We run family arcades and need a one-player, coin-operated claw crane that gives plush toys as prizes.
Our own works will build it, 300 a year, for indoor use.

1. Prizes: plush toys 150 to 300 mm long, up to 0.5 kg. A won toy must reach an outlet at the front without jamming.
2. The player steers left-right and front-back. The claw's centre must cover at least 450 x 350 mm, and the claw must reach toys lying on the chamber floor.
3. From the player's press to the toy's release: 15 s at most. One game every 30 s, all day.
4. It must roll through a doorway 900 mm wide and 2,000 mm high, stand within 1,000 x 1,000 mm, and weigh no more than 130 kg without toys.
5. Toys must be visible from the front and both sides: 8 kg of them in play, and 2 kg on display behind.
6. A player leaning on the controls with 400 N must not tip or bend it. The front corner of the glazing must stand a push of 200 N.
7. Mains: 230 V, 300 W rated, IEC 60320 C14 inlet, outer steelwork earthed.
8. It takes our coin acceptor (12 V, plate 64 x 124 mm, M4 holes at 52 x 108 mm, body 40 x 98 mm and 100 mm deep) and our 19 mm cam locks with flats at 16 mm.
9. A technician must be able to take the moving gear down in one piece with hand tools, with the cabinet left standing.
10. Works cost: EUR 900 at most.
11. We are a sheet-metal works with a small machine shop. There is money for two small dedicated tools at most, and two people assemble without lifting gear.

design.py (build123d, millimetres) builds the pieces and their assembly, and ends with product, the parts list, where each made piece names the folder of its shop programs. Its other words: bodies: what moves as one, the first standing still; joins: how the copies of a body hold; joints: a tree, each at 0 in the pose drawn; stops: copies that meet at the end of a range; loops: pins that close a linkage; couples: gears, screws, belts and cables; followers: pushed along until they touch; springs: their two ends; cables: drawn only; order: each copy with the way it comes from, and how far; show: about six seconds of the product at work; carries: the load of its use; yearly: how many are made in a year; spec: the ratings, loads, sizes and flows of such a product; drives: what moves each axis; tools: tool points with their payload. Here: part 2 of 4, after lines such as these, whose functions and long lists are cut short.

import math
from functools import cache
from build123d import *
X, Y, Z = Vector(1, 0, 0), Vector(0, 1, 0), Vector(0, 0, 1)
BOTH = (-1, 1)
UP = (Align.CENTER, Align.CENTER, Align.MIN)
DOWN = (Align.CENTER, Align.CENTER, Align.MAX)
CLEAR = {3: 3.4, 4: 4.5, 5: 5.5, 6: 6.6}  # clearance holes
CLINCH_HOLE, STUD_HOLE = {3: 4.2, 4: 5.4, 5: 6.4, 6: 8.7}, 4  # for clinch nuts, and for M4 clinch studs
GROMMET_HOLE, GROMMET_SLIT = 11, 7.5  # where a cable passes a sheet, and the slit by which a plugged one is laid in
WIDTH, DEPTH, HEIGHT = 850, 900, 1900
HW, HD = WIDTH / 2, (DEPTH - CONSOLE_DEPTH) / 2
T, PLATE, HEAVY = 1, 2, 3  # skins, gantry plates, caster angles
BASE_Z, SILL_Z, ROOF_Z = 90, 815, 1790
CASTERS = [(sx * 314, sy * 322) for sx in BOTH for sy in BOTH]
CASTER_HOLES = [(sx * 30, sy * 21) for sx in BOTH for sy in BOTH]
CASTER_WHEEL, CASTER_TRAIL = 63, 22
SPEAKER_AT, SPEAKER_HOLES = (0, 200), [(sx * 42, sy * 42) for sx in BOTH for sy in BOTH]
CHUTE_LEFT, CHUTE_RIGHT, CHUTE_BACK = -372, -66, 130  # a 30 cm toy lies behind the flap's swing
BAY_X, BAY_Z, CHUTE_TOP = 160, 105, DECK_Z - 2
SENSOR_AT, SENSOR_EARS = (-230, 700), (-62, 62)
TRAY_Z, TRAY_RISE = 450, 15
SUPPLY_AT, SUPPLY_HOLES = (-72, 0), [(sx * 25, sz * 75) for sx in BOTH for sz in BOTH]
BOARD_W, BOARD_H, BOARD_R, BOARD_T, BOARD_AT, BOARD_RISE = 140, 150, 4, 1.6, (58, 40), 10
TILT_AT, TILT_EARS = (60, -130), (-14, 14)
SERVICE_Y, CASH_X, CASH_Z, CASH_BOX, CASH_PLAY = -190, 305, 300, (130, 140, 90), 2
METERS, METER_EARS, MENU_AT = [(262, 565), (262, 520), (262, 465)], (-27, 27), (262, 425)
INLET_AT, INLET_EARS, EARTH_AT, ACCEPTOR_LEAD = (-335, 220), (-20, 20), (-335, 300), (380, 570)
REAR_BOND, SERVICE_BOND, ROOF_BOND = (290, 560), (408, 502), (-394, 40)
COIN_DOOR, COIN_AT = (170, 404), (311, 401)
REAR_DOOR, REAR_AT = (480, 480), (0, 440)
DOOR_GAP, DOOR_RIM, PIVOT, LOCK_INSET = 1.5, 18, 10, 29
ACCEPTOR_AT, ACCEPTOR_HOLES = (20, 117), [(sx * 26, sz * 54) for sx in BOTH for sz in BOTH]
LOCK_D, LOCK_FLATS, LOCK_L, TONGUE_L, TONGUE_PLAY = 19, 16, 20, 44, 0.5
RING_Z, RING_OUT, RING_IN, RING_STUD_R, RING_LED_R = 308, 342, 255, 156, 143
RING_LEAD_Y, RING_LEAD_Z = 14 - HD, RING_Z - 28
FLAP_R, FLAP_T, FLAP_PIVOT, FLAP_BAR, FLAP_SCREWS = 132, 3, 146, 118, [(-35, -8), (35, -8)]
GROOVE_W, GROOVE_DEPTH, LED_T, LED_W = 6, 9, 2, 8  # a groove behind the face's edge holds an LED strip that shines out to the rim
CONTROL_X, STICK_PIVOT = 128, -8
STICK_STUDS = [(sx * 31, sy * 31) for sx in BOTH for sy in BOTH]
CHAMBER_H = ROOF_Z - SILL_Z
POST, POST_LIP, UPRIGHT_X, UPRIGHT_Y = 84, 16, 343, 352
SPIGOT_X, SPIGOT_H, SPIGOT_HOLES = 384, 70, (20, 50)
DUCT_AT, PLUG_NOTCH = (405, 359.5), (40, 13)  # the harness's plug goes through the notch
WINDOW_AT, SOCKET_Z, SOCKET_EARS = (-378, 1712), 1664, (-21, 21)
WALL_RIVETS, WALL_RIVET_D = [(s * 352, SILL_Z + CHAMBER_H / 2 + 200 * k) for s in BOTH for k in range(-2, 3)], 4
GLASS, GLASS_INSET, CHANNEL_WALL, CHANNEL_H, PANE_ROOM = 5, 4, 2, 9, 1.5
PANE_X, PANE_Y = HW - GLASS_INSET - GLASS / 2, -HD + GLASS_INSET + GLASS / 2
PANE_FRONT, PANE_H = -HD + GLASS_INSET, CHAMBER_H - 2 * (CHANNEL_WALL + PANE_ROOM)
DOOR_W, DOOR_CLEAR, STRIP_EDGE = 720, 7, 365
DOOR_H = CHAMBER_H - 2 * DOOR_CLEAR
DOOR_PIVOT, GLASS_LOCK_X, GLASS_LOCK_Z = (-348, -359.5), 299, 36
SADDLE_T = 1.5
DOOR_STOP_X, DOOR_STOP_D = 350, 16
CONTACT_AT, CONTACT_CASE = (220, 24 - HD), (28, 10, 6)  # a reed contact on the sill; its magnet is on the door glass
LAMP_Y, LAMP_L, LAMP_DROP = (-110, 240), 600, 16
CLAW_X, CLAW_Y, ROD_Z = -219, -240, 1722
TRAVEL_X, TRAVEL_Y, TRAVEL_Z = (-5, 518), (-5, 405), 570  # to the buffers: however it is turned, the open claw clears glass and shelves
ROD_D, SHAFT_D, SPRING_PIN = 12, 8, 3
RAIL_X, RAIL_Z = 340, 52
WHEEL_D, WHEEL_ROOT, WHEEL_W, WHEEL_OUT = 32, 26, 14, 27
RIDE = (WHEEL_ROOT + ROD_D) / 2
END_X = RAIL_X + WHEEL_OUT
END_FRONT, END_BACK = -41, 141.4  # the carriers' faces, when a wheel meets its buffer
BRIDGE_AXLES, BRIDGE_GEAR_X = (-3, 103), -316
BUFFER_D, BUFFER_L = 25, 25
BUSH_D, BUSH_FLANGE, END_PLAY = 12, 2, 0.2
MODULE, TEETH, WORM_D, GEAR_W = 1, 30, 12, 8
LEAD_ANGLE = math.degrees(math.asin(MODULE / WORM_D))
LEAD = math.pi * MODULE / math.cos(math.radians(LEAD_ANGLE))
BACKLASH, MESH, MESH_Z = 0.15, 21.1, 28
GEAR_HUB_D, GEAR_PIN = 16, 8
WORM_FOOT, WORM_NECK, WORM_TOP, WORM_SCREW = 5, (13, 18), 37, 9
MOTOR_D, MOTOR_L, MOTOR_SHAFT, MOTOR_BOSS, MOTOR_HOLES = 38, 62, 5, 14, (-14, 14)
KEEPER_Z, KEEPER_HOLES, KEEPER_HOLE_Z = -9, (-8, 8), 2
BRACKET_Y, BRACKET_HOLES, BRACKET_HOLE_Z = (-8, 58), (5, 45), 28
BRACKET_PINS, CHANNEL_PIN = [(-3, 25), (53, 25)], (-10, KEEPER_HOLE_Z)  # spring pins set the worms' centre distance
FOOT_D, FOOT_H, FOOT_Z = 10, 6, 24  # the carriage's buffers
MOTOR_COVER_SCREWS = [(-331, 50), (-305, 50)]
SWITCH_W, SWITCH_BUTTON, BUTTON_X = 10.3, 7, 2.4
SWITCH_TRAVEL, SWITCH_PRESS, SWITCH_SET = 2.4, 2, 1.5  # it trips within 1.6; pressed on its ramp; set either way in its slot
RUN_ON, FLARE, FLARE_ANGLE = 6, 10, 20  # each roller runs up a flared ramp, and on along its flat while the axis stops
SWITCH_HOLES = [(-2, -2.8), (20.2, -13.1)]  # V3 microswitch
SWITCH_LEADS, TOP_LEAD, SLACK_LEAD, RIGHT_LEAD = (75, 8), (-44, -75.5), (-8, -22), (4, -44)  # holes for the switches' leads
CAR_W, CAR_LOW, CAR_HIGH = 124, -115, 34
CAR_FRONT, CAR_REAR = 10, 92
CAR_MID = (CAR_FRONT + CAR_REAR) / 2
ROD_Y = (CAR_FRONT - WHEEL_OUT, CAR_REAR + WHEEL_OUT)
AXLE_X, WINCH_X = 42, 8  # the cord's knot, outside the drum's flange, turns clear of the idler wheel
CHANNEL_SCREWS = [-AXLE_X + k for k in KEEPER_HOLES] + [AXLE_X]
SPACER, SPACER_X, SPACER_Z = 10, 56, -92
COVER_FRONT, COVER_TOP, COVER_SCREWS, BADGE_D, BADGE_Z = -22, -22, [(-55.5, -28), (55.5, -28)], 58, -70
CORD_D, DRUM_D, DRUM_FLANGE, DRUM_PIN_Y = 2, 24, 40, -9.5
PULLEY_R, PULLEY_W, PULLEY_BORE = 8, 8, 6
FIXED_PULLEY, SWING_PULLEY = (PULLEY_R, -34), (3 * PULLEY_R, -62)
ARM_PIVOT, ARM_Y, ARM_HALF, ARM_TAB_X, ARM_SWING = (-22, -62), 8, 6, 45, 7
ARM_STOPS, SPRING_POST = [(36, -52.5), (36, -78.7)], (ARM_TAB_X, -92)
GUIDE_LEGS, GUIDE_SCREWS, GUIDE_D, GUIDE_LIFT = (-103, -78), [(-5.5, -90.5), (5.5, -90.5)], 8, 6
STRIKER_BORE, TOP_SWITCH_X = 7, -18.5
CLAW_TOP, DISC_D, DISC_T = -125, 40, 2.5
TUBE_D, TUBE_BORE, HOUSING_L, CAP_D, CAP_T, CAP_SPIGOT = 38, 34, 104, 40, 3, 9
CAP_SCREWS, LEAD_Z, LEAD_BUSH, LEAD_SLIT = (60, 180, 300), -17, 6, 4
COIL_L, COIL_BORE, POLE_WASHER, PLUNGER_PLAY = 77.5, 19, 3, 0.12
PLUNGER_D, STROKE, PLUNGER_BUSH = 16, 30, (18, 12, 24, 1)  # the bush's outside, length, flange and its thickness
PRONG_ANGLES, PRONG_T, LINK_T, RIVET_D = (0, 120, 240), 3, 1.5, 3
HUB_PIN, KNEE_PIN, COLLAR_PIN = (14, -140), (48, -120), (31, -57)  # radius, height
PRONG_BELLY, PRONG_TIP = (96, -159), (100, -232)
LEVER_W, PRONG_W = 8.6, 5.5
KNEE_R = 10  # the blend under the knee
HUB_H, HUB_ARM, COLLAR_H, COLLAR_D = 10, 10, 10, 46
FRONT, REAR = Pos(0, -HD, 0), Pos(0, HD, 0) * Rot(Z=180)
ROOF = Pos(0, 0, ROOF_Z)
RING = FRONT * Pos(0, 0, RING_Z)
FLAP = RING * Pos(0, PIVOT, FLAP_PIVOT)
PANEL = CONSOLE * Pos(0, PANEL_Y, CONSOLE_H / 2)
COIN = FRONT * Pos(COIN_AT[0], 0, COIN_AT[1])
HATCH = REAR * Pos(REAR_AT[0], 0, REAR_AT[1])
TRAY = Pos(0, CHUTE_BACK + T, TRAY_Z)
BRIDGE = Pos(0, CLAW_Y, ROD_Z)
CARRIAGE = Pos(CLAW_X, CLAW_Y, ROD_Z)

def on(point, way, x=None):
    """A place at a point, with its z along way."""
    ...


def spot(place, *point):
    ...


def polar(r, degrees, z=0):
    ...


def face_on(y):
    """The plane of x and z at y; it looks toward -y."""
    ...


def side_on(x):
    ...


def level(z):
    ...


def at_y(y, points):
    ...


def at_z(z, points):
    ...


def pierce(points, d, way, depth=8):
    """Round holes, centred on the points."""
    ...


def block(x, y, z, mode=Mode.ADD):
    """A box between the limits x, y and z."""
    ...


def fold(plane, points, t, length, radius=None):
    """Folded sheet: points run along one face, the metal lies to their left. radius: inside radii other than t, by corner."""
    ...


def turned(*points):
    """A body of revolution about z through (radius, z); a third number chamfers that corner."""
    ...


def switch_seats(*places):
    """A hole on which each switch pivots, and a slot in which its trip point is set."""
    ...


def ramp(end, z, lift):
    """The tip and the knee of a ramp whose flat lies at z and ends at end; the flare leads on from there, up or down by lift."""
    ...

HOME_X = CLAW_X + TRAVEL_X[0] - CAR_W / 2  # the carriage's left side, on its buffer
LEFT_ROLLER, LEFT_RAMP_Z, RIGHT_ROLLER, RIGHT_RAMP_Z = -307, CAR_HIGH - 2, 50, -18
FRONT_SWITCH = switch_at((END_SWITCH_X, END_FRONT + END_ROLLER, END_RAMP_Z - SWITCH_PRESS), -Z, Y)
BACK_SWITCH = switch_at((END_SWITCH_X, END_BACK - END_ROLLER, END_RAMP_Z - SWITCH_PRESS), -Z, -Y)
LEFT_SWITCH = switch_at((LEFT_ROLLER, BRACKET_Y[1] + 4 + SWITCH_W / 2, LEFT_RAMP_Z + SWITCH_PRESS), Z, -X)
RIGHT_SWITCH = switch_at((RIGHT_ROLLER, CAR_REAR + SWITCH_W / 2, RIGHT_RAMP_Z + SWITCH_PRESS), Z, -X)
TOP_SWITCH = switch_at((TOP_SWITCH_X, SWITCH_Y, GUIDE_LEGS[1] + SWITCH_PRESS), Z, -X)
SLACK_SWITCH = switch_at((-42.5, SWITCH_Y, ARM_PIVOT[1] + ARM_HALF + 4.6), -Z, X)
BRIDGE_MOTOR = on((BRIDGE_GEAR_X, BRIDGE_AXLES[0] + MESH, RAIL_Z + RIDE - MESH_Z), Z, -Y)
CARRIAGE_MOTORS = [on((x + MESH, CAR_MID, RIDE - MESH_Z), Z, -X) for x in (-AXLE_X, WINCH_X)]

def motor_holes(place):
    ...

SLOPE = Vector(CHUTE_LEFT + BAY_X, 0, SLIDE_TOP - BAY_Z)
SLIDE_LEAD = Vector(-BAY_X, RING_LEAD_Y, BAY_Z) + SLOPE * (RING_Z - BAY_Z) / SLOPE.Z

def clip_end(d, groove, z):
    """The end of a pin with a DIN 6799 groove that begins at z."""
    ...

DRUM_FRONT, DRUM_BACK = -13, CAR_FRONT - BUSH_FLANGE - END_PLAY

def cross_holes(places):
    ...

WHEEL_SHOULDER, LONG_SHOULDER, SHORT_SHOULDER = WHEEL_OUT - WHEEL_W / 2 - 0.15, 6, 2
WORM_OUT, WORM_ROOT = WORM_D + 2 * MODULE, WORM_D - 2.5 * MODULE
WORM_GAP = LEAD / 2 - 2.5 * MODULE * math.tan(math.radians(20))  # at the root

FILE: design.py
def make_worm():
    """Single start, right-handed; z = 0 is the motor's face, and a gap faces +x at the wheel's height"""
    r, root, bore = WORM_OUT / 2, WORM_ROOT / 2, MOTOR_SHAFT / 2
    top = WORM_GAP / 2 + (r + 0.2 - root) * math.tan(math.radians(20))
    section = Face(Wire.make_polygon([(root, 0, -WORM_GAP / 2), (r + 0.2, 0, -top), (r + 0.2, 0, top), (root, 0, WORM_GAP / 2)]))
    gap = Solid.sweep(section, Wire([Edge.make_helix(LEAD, LEAD, root)]), is_frenet=True)
    with BuildPart() as worm:
        turned((bore, WORM_NECK[1] - 1), (root - 0.15, WORM_NECK[1] - 1), (root - 0.15, WORM_NECK[1]), (r, WORM_NECK[1]), (r, WORM_TOP, 0.5), (bore, WORM_TOP))
        for k in range(-4, 4):
            add(Pos(0, 0, MESH_Z + k * LEAD) * gap, mode=Mode.SUBTRACT)
        turned((bore, WORM_FOOT, 0.3), (r, WORM_FOOT, 0.4), (r, WORM_NECK[0]), (root - 0.15, WORM_NECK[0]), (root - 0.15, WORM_NECK[1] - 1), (bore, WORM_NECK[1] - 1))
        pierce([(r, 0, WORM_SCREW)], 3, X, 2 * r)
    return worm.part


GEAR_PITCH_D = TEETH * LEAD / math.pi
GEAR_OUT = GEAR_PITCH_D + 2 * MODULE


def make_worm_wheel():
    """Of acetal, hobbed at the worm's lead angle, and greased; a tooth faces +x"""
    pitch, root, tip = GEAR_PITCH_D / 2, GEAR_PITCH_D / 2 - 1.25 * MODULE, GEAR_OUT / 2
    base = pitch * math.cos(math.radians(20))
    involute = lambda r: math.tan(math.acos(base / r)) - math.acos(base / r)
    half = lambda r: math.degrees((LEAD - 2 * BACKLASH) / 4 / pitch + involute(pitch) - involute(max(r, base)))
    twist = math.degrees(GEAR_W * math.tan(math.radians(LEAD_ANGLE)) / pitch)
    edges = []
    for k in range(TEETH):
        a, step = k * 360 / TEETH - twist / 2, 360 / TEETH
        rise, fall = ([polar(r, a + s * half(r), -GEAR_W / 2) for r in (root, pitch, tip)] for s in BOTH)
        edges += [Edge.make_three_point_arc(*rise), Edge.make_line(rise[2], fall[2]), Edge.make_three_point_arc(*fall[::-1]), Edge.make_line(fall[0], polar(root, a + step - half(root), -GEAR_W / 2))]
    with BuildPart() as wheel:
        add(Solid.extrude_linear_with_rotation(Face(Wire(edges)), (0, 0, 0), (0, 0, GEAR_W), twist))
        turned((0, GEAR_W / 2), (GEAR_HUB_D / 2, GEAR_W / 2), (GEAR_HUB_D / 2, GEAR_PIN + 4, 0.5), (0, GEAR_PIN + 4))
        pierce([(0, 0, 0)], SHAFT_D, Z, 40)
        cross_holes([GEAR_PIN])
    return wheel.part


DRUM_ANCHOR = DRUM_D / 2 + 2


def make_drum():
    with BuildPart() as drum:
        r, core, bore = DRUM_FLANGE / 2, DRUM_D / 2, SHAFT_D / 2
        turned((bore, DRUM_FRONT, 0.4), (8, DRUM_FRONT, 0.5), (8, -6), (r, -6, 0.4), (r, -4), (core, -4), (core, 4), (r, 4), (r, DRUM_BACK, 0.4), (bore, DRUM_BACK, 0.4))
        cross_holes([DRUM_PIN_Y])
        pierce([(-DRUM_ANCHOR, 0, -5)], 2.5, Z, 2)
    return drum.part


def make_pulley():
    with BuildPart() as pulley:
        r, w, bore, root = PULLEY_R + 2, PULLEY_W / 2, PULLEY_BORE / 2, PULLEY_R - CORD_D / 2
        turned((bore, -w, 0.3), (r, -w, 0.4), (r, -2), (root, -2), (root, 2), (r, 2), (r, w, 0.4), (bore, w, 0.3))
    return pulley.part


# ---------------------------------------------------------------- bridge


def end_plate():
    """A bridge end, from x = 0 to -2, with a stiffening lip along its top."""
    with BuildPart() as plate:
        front, back, top = END_FRONT + 2, END_BACK - 2, RAIL_Z + RIDE + 18
        with BuildSketch(side_on(-PLATE)) as outline:
            Polygon((front, top), (front, 18), (ROD_Y[0] - 12, -14), (ROD_Y[1] + 12, -14), (back, 18), (back, top), align=None)
            fillet(outline.vertices().filter_by(lambda v: v.Y < top - 1), 4)
        extrude(amount=PLATE, dir=X)
        fold(face_on(back), [(12, top + 4), (-PLATE, top + 4), (-PLATE, top - 5)], PLATE, back - front)
        pierce([(0, y, 0) for y in ROD_Y], CLEAR[6], X)
        pierce([(0, BRIDGE_AXLES[0], RAIL_Z + RIDE)], BUSH_D, X)
        pierce([(0, BRIDGE_AXLES[1], RAIL_Z + RIDE)], CLEAR[5], X)
    return plate.part


def make_left_end_plate():
    blank = end_plate()
    with BuildPart() as plate:
        add(blank)
        pierce([(0, y, BRACKET_HOLE_Z) for y in BRACKET_HOLES], CLEAR[4], X)
        pierce([(0, y, z) for y, z in BRACKET_PINS], SPRING_PIN, X)
        switch_seats(Pos(END_X, 0, 0) * FRONT_SWITCH, Pos(END_X, 0, 0) * BACK_SWITCH)
        pierce([(0, *SWITCH_LEADS)], GROMMET_HOLE, X)
    return plate.part


KEEPER_Y = sum(BRIDGE_AXLES) / 2


def make_right_end_plate():
    blank = end_plate()
    with BuildPart() as plate:
        add(mirror(blank, Plane.YZ, mode=Mode.PRIVATE))
        pierce([(0, KEEPER_Y + y, RAIL_Z + KEEPER_HOLE_Z) for y in KEEPER_HOLES], CLINCH_HOLE[3], X)
        end = CLAW_X + TRAVEL_X[1] + RIGHT_ROLLER - RUN_ON - END_X
        fold(face_on(CAR_REAR + 14), [*ramp(end, RIGHT_RAMP_Z, 1), (PLATE, RIGHT_RAMP_Z), (PLATE, RIGHT_RAMP_Z + 9)], PLATE, 12)  # for the right switch
    return plate.part


def make_keeper():
    """Reaches under a rod, 1 clear of it. Its origin is on the plate at the rod's height, and y points to the rod"""
    with BuildPart() as keeper:
        fold(side_on(-14), [(0, 8), (0, KEEPER_Z), (WHEEL_OUT + 5, KEEPER_Z)], PLATE, 28)
        pierce([(x, 0, KEEPER_HOLE_Z) for x in KEEPER_HOLES], CLEAR[3], Y)
    return keeper.part


def make_nut_plate():  # behind each switch
    pitch = math.dist(*SWITCH_HOLES)
    with BuildPart() as plate:
        with BuildSketch():
            SlotCenterToCenter(pitch, 8)
            with GridLocations(pitch, 0, 2, 1):
                Circle(1.5, mode=Mode.SUBTRACT)
        extrude(amount=HEAVY)
    return plate.part


def make_motor_bracket():
    """Carries the bridge motor and the left switch, keeps the left rail, and holds the carriage's left buffer"""
    with BuildPart() as bracket:
        top, stop = BRIDGE_MOTOR.position.Z + PLATE, HOME_X - FOOT_H
        fold(face_on(BRACKET_Y[1]), [(stop - 4, top), (-END_X, top), (-END_X, BRACKET_HOLE_Z - 8)], PLATE, BRACKET_Y[1] - BRACKET_Y[0])
        fold(side_on(LEFT_ROLLER - 23), [(BRACKET_Y[1] + 4, 8), (BRACKET_Y[1] + 4, top), (BRACKET_Y[1] - 5, top)], PLATE, 32)
        fold(face_on(CAR_MID + 6), [(stop, FOOT_Z - 7), (stop, top), (stop - 9, top)], PLATE, 12)
        pierce([(-END_X, y, z) for y, z in BRACKET_PINS], SPRING_PIN, X)
        pierce([BRIDGE_MOTOR.position], MOTOR_BOSS + 0.2, Z)
        pierce(motor_holes(BRIDGE_MOTOR), CLEAR[3], Z)
        pierce([(x, y, top) for x, y in MOTOR_COVER_SCREWS], CLINCH_HOLE[3], Z)
        pierce([spot(BRIDGE_JUNCTION, x, y, 0) for x, y in JUNCTION_HOLES], CLEAR[3], Z)
        pierce([(-END_X, y, BRACKET_HOLE_Z) for y in BRACKET_HOLES], CLINCH_HOLE[4], X)
        switch_seats(LEFT_SWITCH)
    return bracket.part


COVER_WALL, DRAFT, COVER_EAR = 2, 1, 3
MOTOR_COVER_AT, MOTOR_COVER_SIZE, MOTOR_COVER_LOW = Vector(-324, BRIDGE_MOTOR.position.Y, BRIDGE_MOTOR.position.Z), (68, 52), -38
LOOP_X, LOOP_Y = -345, (11, 25)
JUNCTION, JUNCTION_HOLES = (18, 24, 24), [(-5, -7), (-5, 7)]
BRIDGE_JUNCTION = on((-346, MOTOR_COVER_AT.Y, MOTOR_COVER_AT.Z), -Z, X)


def motor_cover_body(wall=0):
    with BuildPart() as body:
        with BuildSketch(Plane(MOTOR_COVER_AT, X, -Z)):
            RectangleRounded(MOTOR_COVER_SIZE[0] - 2 * wall, MOTOR_COVER_SIZE[1] - 2 * wall, 8 - wall)
        extrude(amount=MOTOR_COVER_AT.Z - MOTOR_COVER_LOW - wall, taper=DRAFT)
        fillet(body.edges().group_by(Axis.Z)[0], 3 - wall)
    return body.part


def make_motor_cover():
    """Hides the bridge motor and the junction of the gantry's leads."""
    outside, room = motor_cover_body(), motor_cover_body(COVER_WALL)
    with BuildPart() as cover:
        top, low = MOTOR_COVER_AT.Z, SWITCH_LEADS[1] - 5
        add(outside)
        with BuildSketch(level(top)):
            with Locations([(x, y - 3) for x, y in MOTOR_COVER_SCREWS]):
                RectangleRounded(10, 16, 3)
        extrude(amount=-COVER_EAR)
        add(room, mode=Mode.SUBTRACT)
        pierce(at_z(top, MOTOR_COVER_SCREWS), CLEAR[3], Z)
        with BuildSketch(level(MOTOR_COVER_LOW)):  # both loops go through with their plugs on
            with Locations((LOOP_X, sum(LOOP_Y) / 2)):
                RectangleRounded(13, 32, 2)
        extrude(amount=COVER_WALL + 0.5, mode=Mode.SUBTRACT)
        with BuildSketch(face_on(MOTOR_COVER_AT.Y + MOTOR_COVER_SIZE[1] / 2 + 1)):  # notch for the switches' leads
            Polygon((LOOP_X - 4, low), (LOOP_X + 5, low), (LOOP_X + 6, top + 1), (LOOP_X - 5, top + 1), align=None)
        extrude(amount=6, mode=Mode.SUBTRACT)
    return cover.part


# ---------------------------------------------------------------- carriage


def carriage_plate(y):
    with BuildPart() as plate:
        with BuildSketch(face_on(y + PLATE)):
            with Locations((0, (CAR_LOW + CAR_HIGH) / 2)):
                RectangleRounded(CAR_W - 2 * T, CAR_HIGH - CAR_LOW, 3)
            with Locations((-AXLE_X, RIDE), (WINCH_X, RIDE)):
                Circle(BUSH_D / 2, mode=Mode.SUBTRACT)
            with Locations((AXLE_X, RIDE)):
                Circle(CLEAR[5] / 2, mode=Mode.SUBTRACT)
            with Locations([(x, KEEPER_HOLE_Z) for x in CHANNEL_SCREWS] + [(s * SPACER_X, SPACER_Z) for s in BOTH]):
                Circle(CLEAR[3] / 2, mode=Mode.SUBTRACT)
            with Locations(CHANNEL_PIN):
                Circle(SPRING_PIN / 2, mode=Mode.SUBTRACT)
        extrude(amount=PLATE)
    return plate.part


def make_carriage_front_plate():
    blank = carriage_plate(CAR_FRONT)
    with BuildPart() as plate:
        add(blank)
        pierce(at_y(CAR_FRONT, [FIXED_PULLEY, ARM_PIVOT, SPRING_POST]), CLEAR[3], Y)
        pierce(at_y(CAR_FRONT, GUIDE_SCREWS + COVER_SCREWS), CLINCH_HOLE[3], Y)
        switch_seats(TOP_SWITCH, SLACK_SWITCH)
        pierce(at_y(CAR_FRONT, ARM_STOPS), CLINCH_HOLE[4], Y)
        pierce([(SWING_PULLEY[0], CAR_FRONT, SWING_PULLEY[1] - 3)], 13, Y)
        pierce(at_y(CAR_FRONT, [TOP_LEAD, SLACK_LEAD]), GROMMET_HOLE, Y)
    return plate.part


def make_carriage_rear_plate():
    blank = carriage_plate(CAR_REAR - PLATE)
    with BuildPart() as plate:
        add(blank)
        pierce([spot(CARRIAGE_JUNCTION, x, y, 0) for x, y in JUNCTION_HOLES], CLEAR[3], Y)
        switch_seats(RIGHT_SWITCH)
        pierce(at_y(CAR_REAR, [RIGHT_LEAD]), GROMMET_HOLE, Y)
    return plate.part


def make_motor_channel():
    with BuildPart() as channel:
        front, rear, web = CAR_FRONT + PLATE, CAR_REAR - PLATE, RIDE - MESH_Z
        fold(side_on(T - CAR_W / 2 + 4), [(front, 8), (front, web), (rear, web), (rear, 8)], PLATE, CAR_W - 2 * T - 8)
        pierce([m.position for m in CARRIAGE_MOTORS], MOTOR_BOSS + 0.2, Z)
        pierce([p for m in CARRIAGE_MOTORS for p in motor_holes(m)], CLEAR[3], Z)
        pierce([(x, y, KEEPER_HOLE_Z) for x in CHANNEL_SCREWS for y in (front, rear)], CLINCH_HOLE[3], Y)
        pierce(at_y(front, [CHANNEL_PIN]) + at_y(rear, [CHANNEL_PIN]), SPRING_PIN, Y)
    return channel.part


SPACER_L, SPACER_THREAD, SPACER_HOLES = CAR_REAR - CAR_FRONT - 2 * PLATE, 8, (-20, 20)


def make_spacer():
    with BuildPart() as spacer:
        Box(SPACER, SPACER, SPACER_L)
        pierce([(0, 0, s * SPACER_L / 2) for s in BOTH], 3, Z, 2 * SPACER_THREAD)
        pierce([(0, 0, z) for z in SPACER_HOLES], 3, X, 2 * SPACER)
    return spacer.part


LEAD_HOLE, LOOP_HOLE, CARRIAGE_JUNCTION = (-46, 34), (-44, 80), on((-38, CAR_REAR - PLATE, -91), -Y, Z)


def make_belly_cover():
    with BuildPart() as cover:
        half, low = CAR_W / 2, CAR_LOW - T
        fold(face_on(CAR_REAR), [(-half, CAR_HIGH - 3), (-half, low), (half - T, low)], T, CAR_REAR - CAR_FRONT)
        pierce([(-half, CAR_MID + y, SPACER_Z) for y in SPACER_HOLES], CLEAR[3], X)
        pierce(at_z(low, [LEAD_HOLE, LOOP_HOLE]), GROMMET_HOLE, Z)
        block((LOOP_HOLE[0] - GROMMET_SLIT / 2, LOOP_HOLE[0] + GROMMET_SLIT / 2), (LOOP_HOLE[1], CAR_REAR), (low, CAR_LOW), Mode.SUBTRACT)
        end = LEFT_ROLLER - RUN_ON - HOME_X - half
        fold(face_on(BRACKET_Y[1] + 18), [*ramp(end, LEFT_RAMP_Z, 1), (-half, LEFT_RAMP_Z), (-half, LEFT_RAMP_Z - 7)], T, 12.5)  # for the left switch
    return cover.part


def make_side_cover():
    with BuildPart() as cover:
        block((CAR_W / 2 - T, CAR_W / 2), (CAR_FRONT, CAR_REAR), (CAR_LOW - T, CAR_HIGH - 3))
        fillet(cover.edges().filter_by(Axis.X), 1)
        pierce([(CAR_W / 2, CAR_MID + y, SPACER_Z) for y in SPACER_HOLES], CLEAR[3], X)
    return cover.part


def front_cover_body(wall=0):
    """With a wall, it is the room inside, which is open at the top."""
    with BuildPart() as body:
        low = CAR_LOW - T + wall
        with BuildSketch(face_on(CAR_FRONT)):
            with Locations((0, low)):
                Rectangle(CAR_W - 2 * wall, COVER_TOP - low + wall, align=(Align.CENTER, Align.MIN))
        extrude(amount=CAR_FRONT - COVER_FRONT - wall, taper=DRAFT)
        chamfer(body.edges().filter_by(Axis.Z).group_by(Axis.Y)[0], 6 - 0.6 * wall)
        if wall:
            fillet(body.edges().filter_by(lambda e: e.center().Y < CAR_FRONT - 1 and e.center().Z < COVER_TOP - 2), wall / 2)
    return body.part


def make_front_cover():
    outside, room, deep = front_cover_body(), front_cover_body(COVER_WALL), CAR_FRONT - COVER_FRONT
    with BuildPart() as cover:
        add(outside)
        add(room, mode=Mode.SUBTRACT)
        with BuildSketch(face_on(CAR_FRONT)):
            with Locations([(x + math.copysign(4, x), z + 4) for x, z in COVER_SCREWS]):
                RectangleRounded(18, 18, 4.5)
        extrude(amount=deep - 1, taper=-DRAFT)
        add(outside, mode=Mode.INTERSECT)
        with Locations([on((x, CAR_FRONT - COVER_EAR, z), -Y) for x, z in COVER_SCREWS]):
            Cone(3.1, 3.6, deep, align=UP, mode=Mode.SUBTRACT)
        pierce(at_y(CAR_FRONT, COVER_SCREWS), CLEAR[3], Y)
        with BuildSketch(face_on(COVER_FRONT)):  # the rim that locates the badge
            with Locations((0, BADGE_Z)):
                Circle(BADGE_D / 2 + 2)
                Circle(BADGE_D / 2 + 0.3, mode=Mode.SUBTRACT)
        extrude(amount=1.5)
        with BuildSketch(level(CAR_LOW - 2 * T)):  # room for the guide and its spring
            half = 9
            Polygon((-half, -10), (half, -10), (half + 0.5, CAR_FRONT + 1), (-half - 0.5, CAR_FRONT + 1), align=None)
        extrude(amount=COVER_WALL + 2 * T, mode=Mode.SUBTRACT)
    return cover.part


def make_badge():
    with BuildPart() as badge:
        Cylinder(BADGE_D / 2, 2, align=(Align.CENTER, Align.CENTER, Align.MIN))
    return badge.part


ARM_TAB_Z = ARM_PIVOT[1] + ARM_HALF + 2 * PLATE
ARM_SPRING_Y = CAR_FRONT - SHORT_SHOULDER - PULLEY_W - 0.7  # the spring hooks into the groove of a short stud


def make_swing_arm():
    """The cord holds it up; when the cord goes slack its tail rises against the bottom switch"""
    with BuildPart() as arm:
        with BuildSketch(face_on(ARM_Y)):
            with Locations((0, ARM_PIVOT[1])):
                Rectangle(2 * ARM_TAB_X + 8, 2 * ARM_HALF)
            with Locations(ARM_PIVOT):
                Circle(7)
                Circle(4, mode=Mode.SUBTRACT)
            with Locations(SWING_PULLEY):
                Circle(CLEAR[3] / 2, mode=Mode.SUBTRACT)
        extrude(amount=PLATE)
        for s in BOTH:
            fold(side_on(s * ARM_TAB_X - 4), [(ARM_Y, ARM_PIVOT[1]), (ARM_Y, ARM_TAB_Z), (-5, ARM_TAB_Z)], PLATE, 8)
        pierce([(ARM_TAB_X, ARM_SPRING_Y, ARM_TAB_Z)], 2, Z)
    return arm.part


def make_arm_hub():  # 0.03 tight in the arm; its bore is reamed as much over, and closes to size
    with BuildPart() as hub:
        bore, seat = (PULLEY_BORE + 0.03) / 2, 8.03 / 2
        turned((bore, 0), (seat, 0, 0.2), (seat, PLATE), (5.5, PLATE), (5.5, PULLEY_W + 0.15, 0.3), (bore, PULLEY_W + 0.15, 0.3))
    return hub.part


def make_guide_bracket():
    with BuildPart() as bracket:
        fold(side_on(-11), [(-8, GUIDE_LEGS[0]), (CAR_FRONT, GUIDE_LEGS[0]), (CAR_FRONT, GUIDE_LEGS[1]), (-8, GUIDE_LEGS[1])], PLATE, 22)
        pierce([(0, 0, z) for z in GUIDE_LEGS], GUIDE_D, Z)
        pierce(at_y(CAR_FRONT, GUIDE_SCREWS), CLEAR[3], Y)
    return bracket.part


def make_cord_guide():
    """Its spring holds the striker down on the top switch. The claw lifts it off, and the hoist stops in the rest of the guide's lift."""
    with BuildPart() as guide:
        r, seat = GUIDE_D / 2 - 0.04, STRIKER_BORE + 0.04
        neck, shoulder = GUIDE_LEGS[1] - CLAW_TOP, GUIDE_LEGS[0] - CLAW_TOP - GUIDE_LIFT
        turned((2, 0, 0.5), (DISC_D / 2, 0, 0.5), (DISC_D / 2, DISC_T, 0.3), (5, DISC_T), (5, shoulder), (r, shoulder), (r, neck), (seat / 2, neck),
               *clip_end(seat, 6, neck + PLATE)[:-1], (2, neck + PLATE + 2.5, 0.4))
    return guide.part


def make_guide_striker():
    """Its long edge runs beside the front plate, so that it cannot turn off the switch"""
    with BuildPart() as striker:
        with BuildSketch():
            with Locations((TOP_SWITCH_X - 3, CAR_FRONT - 0.5)):
                RectangleRounded(30, 17, 1.5, align=(Align.MIN, Align.MAX))
            Circle(STRIKER_BORE / 2, mode=Mode.SUBTRACT)
        extrude(amount=PLATE)
    return striker.part


# wire, outside, active coils, free length, fitted length
GUIDE_SPRING = (0.9, 12.5, 5, 26, GUIDE_LEGS[0] - CLAW_TOP - DISC_T)
ARM_SPRING = (0.6, 7.5, 16, 22, ARM_TAB_Z - PLATE - SPRING_POST[1] - PULLEY_BORE / 2 + 0.04)


def spring(wire, outside, coils, free, fitted):
    with BuildPart() as coil:
        turned((outside / 2 - wire, 0), (outside / 2, 0), (outside / 2, fitted), (outside / 2 - wire, fitted))
    return coil.part


def make_guide_spring():
    return spring(*GUIDE_SPRING)


def make_arm_spring():
    return spring(*ARM_SPRING)


# ---------------------------------------------------------------- claw

CAP_SCREW_Z, CAP_THREAD = CAP_T + CAP_SPIGOT / 2, 5.5
COIL_TOP = -CAP_T - CAP_SPIGOT
RING_SEAT, RING_GROOVE = CAP_T + CAP_SPIGOT - HOUSING_L + PLUNGER_BUSH[3], 15.2
PLUNGER_TOP = COIL_TOP - POLE_WASHER - STROKE
LEAD_ANGLE_ON_TUBE = 210


def make_claw_tube():
    """Of mild steel: with the two caps it carries the coil's flux back to the plunger."""
    with BuildPart() as tube:
        turned((TUBE_BORE / 2, -CAP_T), (TUBE_D / 2, -CAP_T), (TUBE_D / 2, CAP_T - HOUSING_L), (TUBE_BORE / 2, CAP_T - HOUSING_L))
        for a in CAP_SCREWS:
            pierce([polar(TUBE_D / 2, a, z) for z in (-CAP_SCREW_Z, CAP_SCREW_Z - HOUSING_L)], CLEAR[3], polar(1, a))
        pierce([polar(TUBE_D / 2, LEAD_ANGLE_ON_TUBE, LEAD_Z)], LEAD_BUSH, polar(1, LEAD_ANGLE_ON_TUBE))
        with Locations(Rot(Z=LEAD_ANGLE_ON_TUBE)):  # the coil goes in from above, with its lead in this slit
            block((TUBE_BORE / 2 - 1, TUBE_D / 2 + 1), (-LEAD_SLIT / 2, LEAD_SLIT / 2), (LEAD_Z, 0), Mode.SUBTRACT)
    return tube.part


def cap_holes():
    for a in CAP_SCREWS:
        pierce([polar(TUBE_BORE / 2, a, -CAP_SCREW_Z)], 3, polar(1, a), 2 * CAP_THREAD)


def make_top_cap():
    """The solenoid's pole; a rubber washer cushions the plunger and keeps it from sticking. The cord is knotted inside."""
    with BuildPart() as cap:
        r = TUBE_BORE / 2 - 0.1
        turned((1.25, 0, 0.6), (CAP_D / 2, 0, 0.8), (CAP_D / 2, -CAP_T), (r, -CAP_T), (r, COIL_TOP, 0.5), (3.5, COIL_TOP), (3.5, -4), (1.25, -4))
        cap_holes()
    return cap.part


def make_bottom_cap():
    with BuildPart() as cap:
        r, bore = TUBE_BORE / 2 - 0.1, PLUNGER_BUSH[0] / 2
        turned((bore, 0, 0.4), (CAP_D / 2, 0, 0.8), (CAP_D / 2, -CAP_T), (r, -CAP_T), (r, COIL_TOP, 0.5), (bore, COIL_TOP, 0.4))
        cap_holes()
    return cap.part


PLUNGER_FOOT, PLUNGER_THREAD = HUB_PIN[1] + HUB_H / 2, 13


def make_plunger():
    with BuildPart() as plunger:
        r = (PLUNGER_D - PLUNGER_PLAY) / 2
        groove = [(r, RING_SEAT), (RING_GROOVE / 2, RING_SEAT), (RING_GROOVE / 2, RING_SEAT + 1.5), (r, RING_SEAT + 1.5)]  # for a plain snap ring
        turned((0, PLUNGER_FOOT), (r, PLUNGER_FOOT, 0.5), *groove, (r, PLUNGER_TOP, 0.8), (0, PLUNGER_TOP))
        pierce([(0, 0, PLUNGER_FOOT)], 6, Z, 2 * PLUNGER_THREAD)
    return plunger.part


def pin_holes(r):
    for a in PRONG_ANGLES:
        pierce([polar(r, a)], RIVET_D + 0.1, polar(1, a + 90), HUB_ARM + 2)


FORK_W, FORK_ROOT, HUB_R = PRONG_T + 0.4, 7.5, HUB_PIN[0] + 4.5


def hub_outline():
    with BuildSketch() as star:
        with PolarLocations(0, 3):
            Rectangle(HUB_R, HUB_ARM, align=(Align.MIN, Align.CENTER))
        fillet(star.vertices().filter_by(lambda v: Vector(v).length < HUB_ARM), 12)
    return star.sketch


def make_claw_hub():
    outline = hub_outline()
    with BuildPart() as hub:
        with BuildSketch():
            add(outline)
            with PolarLocations(FORK_ROOT + 10, 3):
                SlotOverall(20, FORK_W, mode=Mode.SUBTRACT)
            Circle(CLEAR[6] / 2, mode=Mode.SUBTRACT)
        extrude(amount=HUB_H / 2, both=True)
        pin_holes(HUB_PIN[0])
    return hub.part


COLLAR_R = COLLAR_PIN[0] + 4.5


def collar_outline():
    with BuildSketch() as star:
        Circle(COLLAR_D / 2)
        with PolarLocations(0, 3):
            Rectangle(COLLAR_R, PRONG_T, align=(Align.MIN, Align.CENTER))
        fillet(star.vertices().filter_by(lambda v: abs(Vector(v).length - COLLAR_D / 2) < 0.01), 4.3)
        Circle(TUBE_D / 2 + 0.1, mode=Mode.SUBTRACT)
    return star.sketch


def make_claw_collar():
    """Slides on the tube to set how wide the prongs open."""
    with BuildPart() as collar:
        extrude(collar_outline(), amount=COLLAR_H / 2, both=True)
        pin_holes(COLLAR_PIN[0])
        for a in CAP_SCREWS:
            pierce([polar(COLLAR_D / 2, a)], 3, polar(1, a), 10)
    return collar.part


def make_prong():
    """In the plane of x and z, with its origin on the hub's pin. Its root tapers from the lever's width at the knee to the bow's at the belly."""
    knee, belly, tip = ((r - HUB_PIN[0], z - HUB_PIN[1]) for r, z in (KNEE_PIN, PRONG_BELLY, PRONG_TIP))
    bow = Edge.make_three_point_arc(knee, belly, tip)
    root = bow.trim(0, bow.param_at_point(belly))
    widths = {0: LEVER_W, 0.5: (LEVER_W + PRONG_W) / 2, 1: PRONG_W}
    with BuildPart() as prong:
        with BuildSketch(face_on(PRONG_T / 2)) as outline:
            with BuildLine():
                flanks = [ThreePointArc(*(root @ u + (root % u).cross(Z) * s * w / 2 for u, w in widths.items())) for s in BOTH]
                for u in (0, 1):
                    Line(flanks[0] @ u, flanks[1] @ u)
            make_face()
            SlotCenterPoint((knee[0] / 2, knee[1] / 2), knee, LEVER_W)
            SlotArc(bow, PRONG_W)
            fillet(outline.vertices().sort_by_distance(Vector(knee) - Y * LEVER_W / 2)[0], KNEE_R)
            with Locations((0, 0), knee):
                Circle(RIVET_D / 2 + 0.05, mode=Mode.SUBTRACT)
        extrude(amount=PRONG_T)
    return prong.part


LINK_L = math.dist(KNEE_PIN, COLLAR_PIN)


def make_link():
    with BuildPart() as link:
        with BuildSketch():
            SlotCenterToCenter(LINK_L, 8.6)
            with GridLocations(LINK_L, 0, 2, 1):
                Circle(RIVET_D / 2 + 0.05, mode=Mode.SUBTRACT)
        extrude(amount=LINK_T / 2, both=True)
    return link.part

# ---------------------------------------------------------------- bought units


def make_motor():
    with BuildPart() as motor:
        r = MOTOR_D / 2
        turned((0, -MOTOR_L - 3), (6, -MOTOR_L - 3, 1), (6, -MOTOR_L), (r, -MOTOR_L, 1), (r, 0, 1.5), (MOTOR_BOSS / 2, 0), (MOTOR_BOSS / 2, 4, 0.5), (0, 4))
        pierce([(0, 0, 0)], MOTOR_SHAFT + 0.06, Z, 40)
        pierce([(0, y, 0) for y in MOTOR_HOLES], 3, Z, 12)
        for s in BOTH:
            block((-1.5, 1.5), (s * 13, s * 13.6), (-MOTOR_L - 5, -MOTOR_L))
    return motor.part


def make_motor_shaft():
    with BuildPart() as shaft:
        turned((0, -19.9), (MOTOR_SHAFT / 2 - 0.01, -19.9), (MOTOR_SHAFT / 2 - 0.01, WORM_TOP - 2, 0.4), (0, WORM_TOP - 2))
        block((2, 4), (-3, 3), (WORM_FOOT + 1, WORM_TOP), Mode.SUBTRACT)
    return shaft.part


def make_microswitch():
    with BuildPart() as switch:
        with BuildSketch():
            with Locations((9.1, -7.95)):
                RectangleRounded(27.8, 15.9, 2.5)
            with Locations(SWITCH_HOLES):
                Circle(1.55, mode=Mode.SUBTRACT)
        extrude(amount=SWITCH_W / 2, both=True)
        block((BUTTON_X - 1.5, BUTTON_X + 1.5), (-1 - SWITCH_TRAVEL, 0), (-2.1, 2.1), Mode.SUBTRACT)
        for y in (-3.5, -8.5):
            block((23, 29), (y, y + 0.6), (-2.4, 2.4))
    return switch.part


def make_switch_button():
    with BuildPart() as button:
        roller = 2.2
        block((BUTTON_X - 1.4, BUTTON_X + 1.4), (-1, SWITCH_BUTTON - roller), (-2, 2))
        with Locations((BUTTON_X, SWITCH_BUTTON - roller)):
            Cylinder(roller, 4)
    return button.part


def make_coil():
    with BuildPart() as coil:
        turned((COIL_BORE / 2, 0), (16.7, 0), (16.7, 1.5), (16, 1.5), (16, COIL_L - 1.5), (16.7, COIL_L - 1.5), (16.7, COIL_L), (COIL_BORE / 2, COIL_L))
    return coil.part


def make_plunger_bush():
    """Bronze, so that the plunger is not pulled against the steel cap."""
    outside, length, flange, t = PLUNGER_BUSH
    with BuildPart() as bush:
        turned((PLUNGER_D / 2, 0), (flange / 2, 0), (flange / 2, -t), (outside / 2 + 0.03, -t), (outside / 2 + 0.03, -length, 0.4), (PLUNGER_D / 2, -length))
    return bush.part


def make_retaining_ring():
    with BuildPart() as ring:
        turned((RING_GROOVE / 2, 0), (9.1, 0), (9.1, 1.2), (RING_GROOVE / 2, 1.2))
        block((0, 10), (-1, 1), (0, 1.2), Mode.SUBTRACT)
    return ring.part


def make_lead_bush():
    with BuildPart() as bush:
        r = LEAD_BUSH / 2 + 0.15
        turned((1.8, -2.2), (r, -2.2, 0.4), (r, 0), (4.5, 0), (4.5, 1.4, 0.6), (1.8, 1.4))
    return bush.part


def make_door_stop():
    with BuildPart() as stop:
        turned((2, 0), (DOOR_STOP_D / 2, 0), (DOOR_STOP_D / 2, 12, 1), (4, 12), (4, 4), (2, 4))
    return stop.part


def make_door_contact():
    """The case of the reed contact, and of its magnet."""
    with BuildPart() as case:
        with BuildSketch():
            RectangleRounded(CONTACT_CASE[0], CONTACT_CASE[1], 2)
        extrude(amount=CONTACT_CASE[2])
    return case.part


def make_buffer():
    with BuildPart() as buffer:
        bore = ROD_D / 2 - 0.2
        turned((bore, 0), (BUFFER_D / 2, 0, 1), (BUFFER_D / 2, BUFFER_L, 1), (bore, BUFFER_L))
    return buffer.part


def make_caster_plate():
    with BuildPart() as plate:
        with BuildSketch():
            RectangleRounded(80, 60, 6)
            with Locations(CASTER_HOLES):
                Circle(3.4, mode=Mode.SUBTRACT)
        extrude(amount=-2.5)
        turned((0, -2.5), (25, -2.5), (25, -8, 2), (6, -8), (6, -16), (0, -16))
    return plate.part


CASTER_AXLE = (0, -CASTER_TRAIL, CASTER_WHEEL / 2 - BASE_Z)


def make_caster_fork():
    with BuildPart() as fork:
        _, y, z = CASTER_AXLE
        turned((6.05, -8.05), (25, -8.05, 2), (25, -18), (6.05, -18))
        with BuildSketch(side_on(-22)):
            Polygon((-30, -18), (-36, z), (y - 7, z - 9), (y + 8, z - 7), (14, -30), (14, -18), align=None)
        extrude(amount=44, dir=X)
        block((-19.5, 19.5), (-50, 50), (-80, -21), Mode.SUBTRACT)
        with Locations(on(CASTER_AXLE, X)):
            Cylinder(4, 48)
        fold(side_on(-22), [(-68, -45), (-58, -43), (-46, -26), (-28, -20.5)], 2, 44)  # brake pedal
    return fork.part


def make_caster_wheel():
    with BuildPart() as wheel:
        Cylinder(CASTER_WHEEL / 2, 32)
        fillet(wheel.edges().filter_by(GeomType.CIRCLE), 9)
        Cylinder(9, 38.6)
        Cylinder(4.05, 40, mode=Mode.SUBTRACT)
    return wheel.part


def make_lock_body():
    """z points out of the door; its flats face y."""
    with BuildPart() as lock:
        Cylinder(LOCK_D / 2, LOCK_L, align=DOWN)
        Box(30, LOCK_FLATS, 2 * LOCK_L, mode=Mode.INTERSECT)
        turned((0, 0), (13, 0), (13, 4, 2.5), (0, 4))
        Cylinder(6.05, 50, mode=Mode.SUBTRACT)
    return lock.part


def make_lock_plug():
    with BuildPart() as plug:
        seat = -LOCK_L - TONGUE_PLAY
        turned((0, seat), (6, seat), (6, 4.5, 0.5), (0, 4.5))
        block((-3, 3), (-3, 3), (seat - PLATE + 0.2, seat))
        block((-4, 4), (-0.8, 0.8), (0, 5), Mode.SUBTRACT)
        pierce([(0, 0, seat - PLATE)], 4, Z, 22)
    return plug.part


def ring_nut(flats, d, h):
    with BuildPart() as nut:
        with BuildSketch():
            RegularPolygon(flats / 2, 6, major_radius=False)
            Circle(d / 2, mode=Mode.SUBTRACT)
        extrude(amount=h)
    return nut.part


def make_lock_washer():
    """Its sleeve keeps the lock's thread off the glass."""
    with BuildPart() as washer:
        bore, sleeve = LOCK_D / 2 + 0.1, LOCK_D / 2 + 0.9
        turned((bore, 0.3 - GLASS), (sleeve, 0.3 - GLASS), (sleeve, 0), (14, 0), (14, 1.5), (bore, 1.5))
    return washer.part


def make_pivot_socket():
    with BuildPart() as socket:
        turned((2.55, 1.4), (6, 1.4), (6, 0), (4.04, 0), (4.04, -10, 0.5), (0, -10), (0, -9), (2.55, -9))
    return socket.part


SHOE_BACK, SHOE_SCREWS, SHOE_SCREW_Z = PANE_Y - DOOR_PIVOT[1] + 8.5, (8, 52), 24


def pivot_shoe(s):
    """Two soft-tipped set screws press the glass door's corner against a gasket; s is 1 at the bottom and -1 at the top."""
    with BuildPart() as shoe:
        left, glass = -DOOR_W / 2 - DOOR_PIVOT[0], PANE_Y - DOOR_PIVOT[1]
        foot, floor = (1.5, DOOR_CLEAR) if s > 0 else (2.5, DOOR_CLEAR - 2.5)  # the glass stands in the lower shoe; the upper leaves room for its tolerance and the roof's
        block((left, left + 82), (glass - 5.5, SHOE_BACK), (s * foot, s * 40))
        fillet(shoe.edges().filter_by(Axis.Y), 1.5)
        block((left - 1, left + 83), (glass - GLASS / 2, glass + GLASS / 2), (s * floor, s * 41), Mode.SUBTRACT)
        with Locations((0, 0, s * foot)):
            Cylinder(2.5, 9.5, align=DOWN if s > 0 else UP)
        pierce([(x, SHOE_BACK, s * SHOE_SCREW_Z) for x in SHOE_SCREWS], 5, Y, 13)
    return shoe.part


def pane(w, h):
    with BuildPart() as glass:
        Box(w, GLASS, h)
    return glass.part


def make_door_glass():
    blank = pane(DOOR_W, DOOR_H)
    with BuildPart() as glass:
        add(blank)
        pierce([(GLASS_LOCK_X, 0, s * (CHAMBER_H / 2 - GLASS_LOCK_Z)) for s in BOTH], LOCK_D + 2, Y)
    return glass.part


def make_coin_acceptor():
    """z points out of the door, y is up."""
    with BuildPart() as unit:
        with BuildSketch():
            RectangleRounded(64, 124, 5)
            with Locations(ACCEPTOR_HOLES):
                Circle(CLEAR[4] / 2, mode=Mode.SUBTRACT)
        extrude(amount=3)
        block((-20, 20), (-49, 49), (-100, 0))
        with Locations((0, 36, 3)):
            Cylinder(20, 3, align=UP)
            Cylinder(16, 3, align=UP, mode=Mode.SUBTRACT)
            Box(3, 28, 60, mode=Mode.SUBTRACT)  # coin slot
        with Locations(on((2, -8, 3), Z, (1, -1, 0))):
            Box(26, 8, 12, align=UP)  # return lever
        block((-9, 9), (-56, -26), (3, 16))
        block((-2, 2), (-52, -24), (-20, 17), Mode.SUBTRACT)  # return cup
        with Locations((20, 8, 3)):
            Cylinder(6, 1.5, align=UP)
    return unit.part


def make_joystick_base():
    with BuildPart() as base:
        with BuildSketch():
            RectangleRounded(76, 76, 4)
            with Locations(STICK_STUDS):
                Circle(CLEAR[4] / 2, mode=Mode.SUBTRACT)
        extrude(amount=-2)
        block((-24, 24), (-24, 24), (-36, -2))
        with Locations((0, 0, STICK_PIVOT)):
            Sphere(7.55, mode=Mode.SUBTRACT)
        with Locations((0, 0, -33)):
            Cone(9, 5.6, 21, align=UP, mode=Mode.SUBTRACT)
        with Locations((0, 0, -4)):
            Cone(5.6, 6.4, 4, align=UP, mode=Mode.SUBTRACT)
    return base.part


KNOB_Z = 36


def make_joystick_lever():
    with BuildPart() as lever:
        turned((0, -30), (4.5, -30), (4.5, KNOB_Z), (3, KNOB_Z), (3, KNOB_Z + 9, 0.5), (0, KNOB_Z + 9))
        with Locations((0, 0, STICK_PIVOT)):
            Sphere(7.5)
    return lever.part


def make_joystick_knob():
    with BuildPart() as knob:
        with Locations((0, 0, 24)):
            Sphere(20)
        Cone(8, 15, 11, align=UP)
        pierce([(0, 0, 0)], 6, Z, 24)
    return knob.part


def make_button_bezel():
    with BuildPart() as bezel:
        Cylinder(39, 15, align=UP)
        fillet(bezel.edges().group_by(Axis.Z)[-1], 9)
        Cylinder(12, 26, align=DOWN)
        block((-8, 8), (-5, 5), (-46, -26))
        with Locations((0, 0, 6)):
            Cylinder(26.2, 10, align=UP, mode=Mode.SUBTRACT)
    return bezel.part


def make_button_cap():
    with BuildPart() as cap:
        with BuildSketch(Plane.XZ):
            with BuildLine():
                Polyline((0, 25), (0, 9), (26, 9), (26, 17))
                RadiusArc((26, 17), (0, 25), -46)
            make_face()
        revolve(axis=Axis.Z)
    return cap.part


def eared(size, ears, ear_t=1.5, hole=CLEAR[4]):
    """A cased unit that stands on z = 0, with a screw hole in each ear."""
    with BuildPart() as unit:
        with BuildSketch():
            RectangleRounded(size[0], size[1], 2)
        extrude(amount=size[2])
        with BuildSketch():
            RectangleRounded(2 * ears[1] + 12, min(size[1], 16), 3)
            with Locations([(x, 0) for x in ears]):
                Circle(hole / 2, mode=Mode.SUBTRACT)
        extrude(amount=ear_t)
    return unit.part


def flanged(flange, body, ears):
    """A panel unit whose flange stands on z = 0 and whose body goes through the panel."""
    with BuildPart() as unit:
        with BuildSketch():
            RectangleRounded(*flange, 3)
            with Locations([(x, 0) for x in ears]):
                Circle(2, mode=Mode.SUBTRACT)
        extrude(amount=3)
        Box(*body, align=DOWN)
    return unit.part


def make_mains_inlet():
    blank = flanged((50, 58), (27.4, 47.4, 55), INLET_EARS)
    with BuildPart() as inlet:
        add(blank)
        block((-12, 12), (-21, -4), (-14, 3), Mode.SUBTRACT)
        for x, y in ((-7, -14), (7, -14), (0, -10)):
            block((x - 1, x + 1), (y - 2, y + 2), (-14, -1))
        block((-10, 10), (10, 22), (3, 7))
        block((-10, 10), (-1, 7), (3, 4))
    return inlet.part


def meter(window):
    blank = flanged((64, 33), (40.4, 26.4, 45), METER_EARS)
    with BuildPart() as unit:
        add(blank)
        with Locations((0, 0, 3)):
            Box(*window, 2, mode=Mode.SUBTRACT)
    return unit.part


def make_power_supply():
    with BuildPart() as supply:
        Box(115, 215, 50, align=UP)
        block((-50, 50), (-108, -90), (24, 50), Mode.SUBTRACT)  # covered terminals
        with Locations((0, 10, 50)):
            with GridLocations(12, 70, 7, 2):
                Box(4, 56, 2, mode=Mode.SUBTRACT)
        pierce(at_z(0, SUPPLY_HOLES), 4, Z, 14)
    return supply.part


def make_speaker():
    with BuildPart() as speaker:
        with BuildSketch():
            RectangleRounded(102, 102, 12)
            Circle(45, mode=Mode.SUBTRACT)
            with Locations(SPEAKER_HOLES):
                Circle(CLEAR[4] / 2, mode=Mode.SUBTRACT)
        extrude(amount=1.5)
        turned((45, 1.5), (48, 1.5), (28, 24), (30, 24), (30, 42, 2), (0, 42), (0, 16), (12, 19))
    return speaker.part


def make_gantry_socket():
    blank = eared((30, 22, 12), SOCKET_EARS, hole=4)
    with BuildPart() as socket:
        add(blank)
        block((-12.5, 12.5), (-11, -1), (2, 10), Mode.SUBTRACT)
    return socket.part


def make_gantry_plug():
    with BuildPart() as plug:
        block((-12.5, 12.5), (-11, -1), (2, 10))
        block((-14, 14), (-28, -11), (0.5, 12))
    return plug.part


def rim_strip(loop, ends):
    """Stuck round the groove's inner wall; its two ends meet beside its lead."""
    band = loop(LED_T - GROOVE_W / 2) - loop(-GROOVE_W / 2)
    with BuildPart() as lamp:
        extrude(face_on((LED_W - GROOVE_DEPTH) / 2) * band, amount=LED_W)
        with Locations((ends[0], 0, ends[1])):
            Box(8, 2 * GROOVE_DEPTH, 8, mode=Mode.SUBTRACT)
    return lamp.part


def make_ring_strip():
    with BuildPart() as lamp:
        with BuildSketch():
            SlotArc(Edge.make_circle(RING_LED_R, start_angle=-78, end_angle=78), 5)
        extrude(amount=4)
    return lamp.part


def make_menu_button():
    with BuildPart() as button:
        turned((0, -20), (5, -20), (5, -12), (6, -12), (6, 0), (9, 0), (9, 2, 0.8), (4.55, 2), (4.55, -6), (0, -6))
    return button.part


def make_menu_cap():
    with BuildPart() as cap:
        turned((0, -4), (4.5, -4), (4.5, 5, 1), (0, 5))
    return cap.part


def make_junction_block():
    with BuildPart() as junction:
        with BuildSketch():
            RectangleRounded(*JUNCTION[:2], 1.5)
        extrude(amount=JUNCTION[2])
        pierce(at_z(0, JUNCTION_HOLES), 3, Z, 12)
    return junction.part


def make_plush_toy():
    """Sits on z = 0 and faces -y."""
    limbs = [(20, 42, -16, 18), (24, 62, -21, 22), (16, 38, -8, 76), (15, 55, -15, 66), (12, 31, 0, 163), (17, 41, 0, 180), (12, 49, 0, 197)]
    with BuildPart() as toy:
        for r, *centre in [(42, 0, 0, 30), (33, 0, -1, 72), (41, 0, -2, 128), (16, 0, -32, 119)] + [(r, s * x, y, z) for r, x, y, z in limbs for s in BOTH]:
            with Locations(on(centre, (0.2, 1, 0.1))):
                Sphere(r)
        split(bisect_by=Plane.XY)
    return toy.part


# ---------------------------------------------------------------- standard parts

HEADS = {"ISO7045": {3: (5.6, 2.4), 4: (8, 3.1)}, "ISO7380": {3: (5.7, 1.65), 4: (7.6, 2.2), 5: (9.5, 2.75), 6: (10.5, 3.3)},
         "ISO4762": {4: (7, 4), 6: (10, 6)}, "TAPPING": {3.5: (6.6, 2.9)}}


@cache
def screw(kind, d, length):
    head, h = HEADS[kind][d]
    crown = {"ISO4762": [(head / 2, h, 0.3)], "ISO7380": [(head / 2, 0.15 * h), (0.45 * head, 0.4 * h), (0.2 * head, h)]}.get(kind, [(head / 2, 0.45 * h), (0.29 * head, h)])
    point = [(0.1 * d, -length), (d / 2, 0.8 * d - length)] if kind == "TAPPING" else [(d / 2, -length, 0.12 * d)]
    with BuildPart() as part:
        turned((0, -length), *point, (d / 2, 0), (head / 2, 0), *crown, (0, h))
        with BuildSketch(level(h)):
            if kind in ("ISO7045", "TAPPING"):
                Rectangle(0.5 * head, 0.2 * d)
                Rectangle(0.2 * d, 0.5 * head)
            else:
                RegularPolygon(0.32 * d, 6, major_radius=False)
        extrude(amount=-0.55 * h, mode=Mode.SUBTRACT)
    return part.part


@cache
def sleeve(bore, outside, h):
    """Washers, standoffs and spring pins; with no bore, studs."""
    with BuildPart() as part:
        turned((bore / 2, 0), (outside / 2, 0), (outside / 2, h), (bore / 2, h))
    return part.part


@cache
def clinch_nut(d):
    outside, h = {3: (6.3, 1.5), 4: (7.9, 2), 5: (8.7, 2), 6: (11, 4)}[d]
    with BuildPart() as nut:
        turned((d / 2, -0.9), (CLINCH_HOLE[d] / 2, -0.9), (CLINCH_HOLE[d] / 2, 0), (outside / 2, 0), (outside / 2, h), (d / 2, h))
    return nut.part


def grommet(t):
    """The sheet lies between z = 0 and t."""
    with BuildPart() as part:
        r = GROMMET_HOLE / 2
        turned((3.6, -1.5, 0.4), (r + 0.9, -1.5, 0.8), (r + 0.9, 0), (r, 0), (r, t), (r + 0.9, t), (r + 0.9, t + 1.5, 0.8), (3.6, t + 1.5, 0.4))
    return part.part


def o_ring(bore, cord):
    with BuildPart() as ring:
        Torus((bore + cord) / 2, cord / 2)
    return ring.part


@cache
def peg(d, length):
    """Set screws and rubber feet hang below z = 0."""
    with BuildPart() as part:
        turned((0, 0), (d / 2, 0), (d / 2 - 0.08 * d * (d > length), -length), (0, -length))
    return part.part


@cache
def e_clip(groove):
    outside, t = {4: (9, 0.7), 6: (12, 0.7)}[groove]
    with BuildPart() as clip:
        turned((groove / 2, 0), (outside / 2, 0), (outside / 2, t), (groove / 2, t))
        block((0, outside), (-0.4 * groove, 0.4 * groove), (0, t), Mode.SUBTRACT)
    return clip.part


@cache
def rivet(grip):
    with BuildPart() as part:
        r = RIVET_D / 2
        turned((0, -grip - 1.8), (1.5, -grip - 1.3), (2.6, -grip), (r, -grip), (r, 0), (2.6, 0), (1.5, 1.3), (0, 1.8))
    return part.part


def make_blind_rivet():
    """As set, through two skins."""
    with BuildPart() as part:
        r, grip = WALL_RIVET_D / 2, 2 * T
        turned((1, -grip - 3), (r, -grip - 3), (r + 0.7, -grip - 1), (r + 0.7, -grip), (r, -grip), (r, 0), (4, 0), (4, 0.4), (r, 1.3), (1, 1.3))
    return part.part


# ---------------------------------------------------------------- places


def copies(piece, places):
    return [place * piece for place in places]


def within(frame, points, way, x=None):
    return [frame * on(p, way, x) for p in points]


def along(places, z):
    return [place * Pos(0, 0, z) for place in places]


WORLD, FLIP = Location(), Rot(X=180)
MID_Z = SILL_Z + CHAMBER_H / 2
CASTER_AT = [Pos(x, y, BASE_Z) for x, y in CASTERS]
SPIGOTS = [Pos(s * SPIGOT_X, HD - 2 * T, z) for z in (SILL_Z, ROOF_Z - SPIGOT_H) for s in BOTH]
GROMMETS = [on(SLIDE_LEAD, SLOPE.cross(Y)), on((BAY_X, RING_LEAD_Y, RING_LEAD_Z), X), *[Pos(s * DUCT_AT[0], DUCT_AT[1], SILL_Z - T) for s in BOTH], Pos(*DUCT_AT, ROOF_Z),
            *within(CARRIAGE, at_z(CAR_LOW - T, [LEAD_HOLE, LOOP_HOLE]), Z)]
PLATE_GROMMETS = [*within(CARRIAGE, at_y(CAR_REAR, [RIGHT_LEAD]), -Y), BRIDGE * on((-END_X, *SWITCH_LEADS), -X), *within(CARRIAGE, at_y(CAR_FRONT, [TOP_LEAD, SLACK_LEAD]), Y)]
DOORS = [(COIN, *COIN_DOOR), (HATCH, *REAR_DOOR)]
HINGES = [frame * on((w / 2 - PIVOT, PIVOT, s * h / 2), Z * s, X * s) for frame, w, h in DOORS for s in BOTH] + [FLAP * on(X * s * FLAP_BAR / 2, X * s, Z * -s) for s in BOTH]
STRIKES = [frame * Pos(-w / 2, 0, 0) for frame, w, h in DOORS] + [RING * Pos(0, 0, -1 - FLAP_R) * Rot(Y=-90)]
GLASS_LOCKS = [on((GLASS_LOCK_X, PANE_FRONT - SADDLE_T, MID_Z + s * (CHAMBER_H / 2 - GLASS_LOCK_Z)), -Y, Z * s) for s in BOTH]
LOCKS = [frame * on((LOCK_INSET - w / 2, 0, 0), -Y, -X) for frame, w, h in DOORS] + GLASS_LOCKS
TONGUES = along(LOCKS, -LOCK_L - TONGUE_PLAY - PLATE)
ACCEPTOR = COIN * on((ACCEPTOR_AT[0], 0, ACCEPTOR_AT[1]), -Y, X)
INLET = REAR * on((INLET_AT[0], 0, INLET_AT[1]), -Y, X)
EARTH = REAR * on((EARTH_AT[0], 0, EARTH_AT[1]), Y)
BONDS = (within(REAR, at_y(0, [REAR_BOND]), Y) + within(WORLD, at_y(SERVICE_Y + T, [SERVICE_BOND]), -Y) + within(ROOF * REAR, at_y(0, [ROOF_BOND]), Y)
         + [frame * on((w / 2, PIVOT, h / 4), -X) for frame, w, h in DOORS])
SUPPLY, BOARD, TILT = (TRAY * on((x, y, z), Y, -X) for (x, z), y in ((SUPPLY_AT, TRAY_RISE), (BOARD_AT, TRAY_RISE - T + BOARD_RISE), (TILT_AT, TRAY_RISE)))
SENSOR = on((SENSOR_AT[0], CHUTE_BACK + T, SENSOR_AT[1]), Y, -X)
SPEAKER = Pos(*SPEAKER_AT, BASE_Z + T)
METER_AT = within(WORLD, at_y(SERVICE_Y, METERS), -Y, X)
MENU = on((MENU_AT[0], SERVICE_Y, MENU_AT[1]), -Y)
STICK, BUTTON = PANEL * Pos(-CONTROL_X, 0, 0), PANEL * Pos(CONTROL_X, 0, PLATE)
MARQUEE = ROOF * FRONT
SOCKET = on((WINDOW_AT[0], UPRIGHT_Y, SOCKET_Z), -Y, X)
LAMPS = [on((0, y, HEIGHT - T - LAMP_DROP), -Z, X) for y in LAMP_Y]
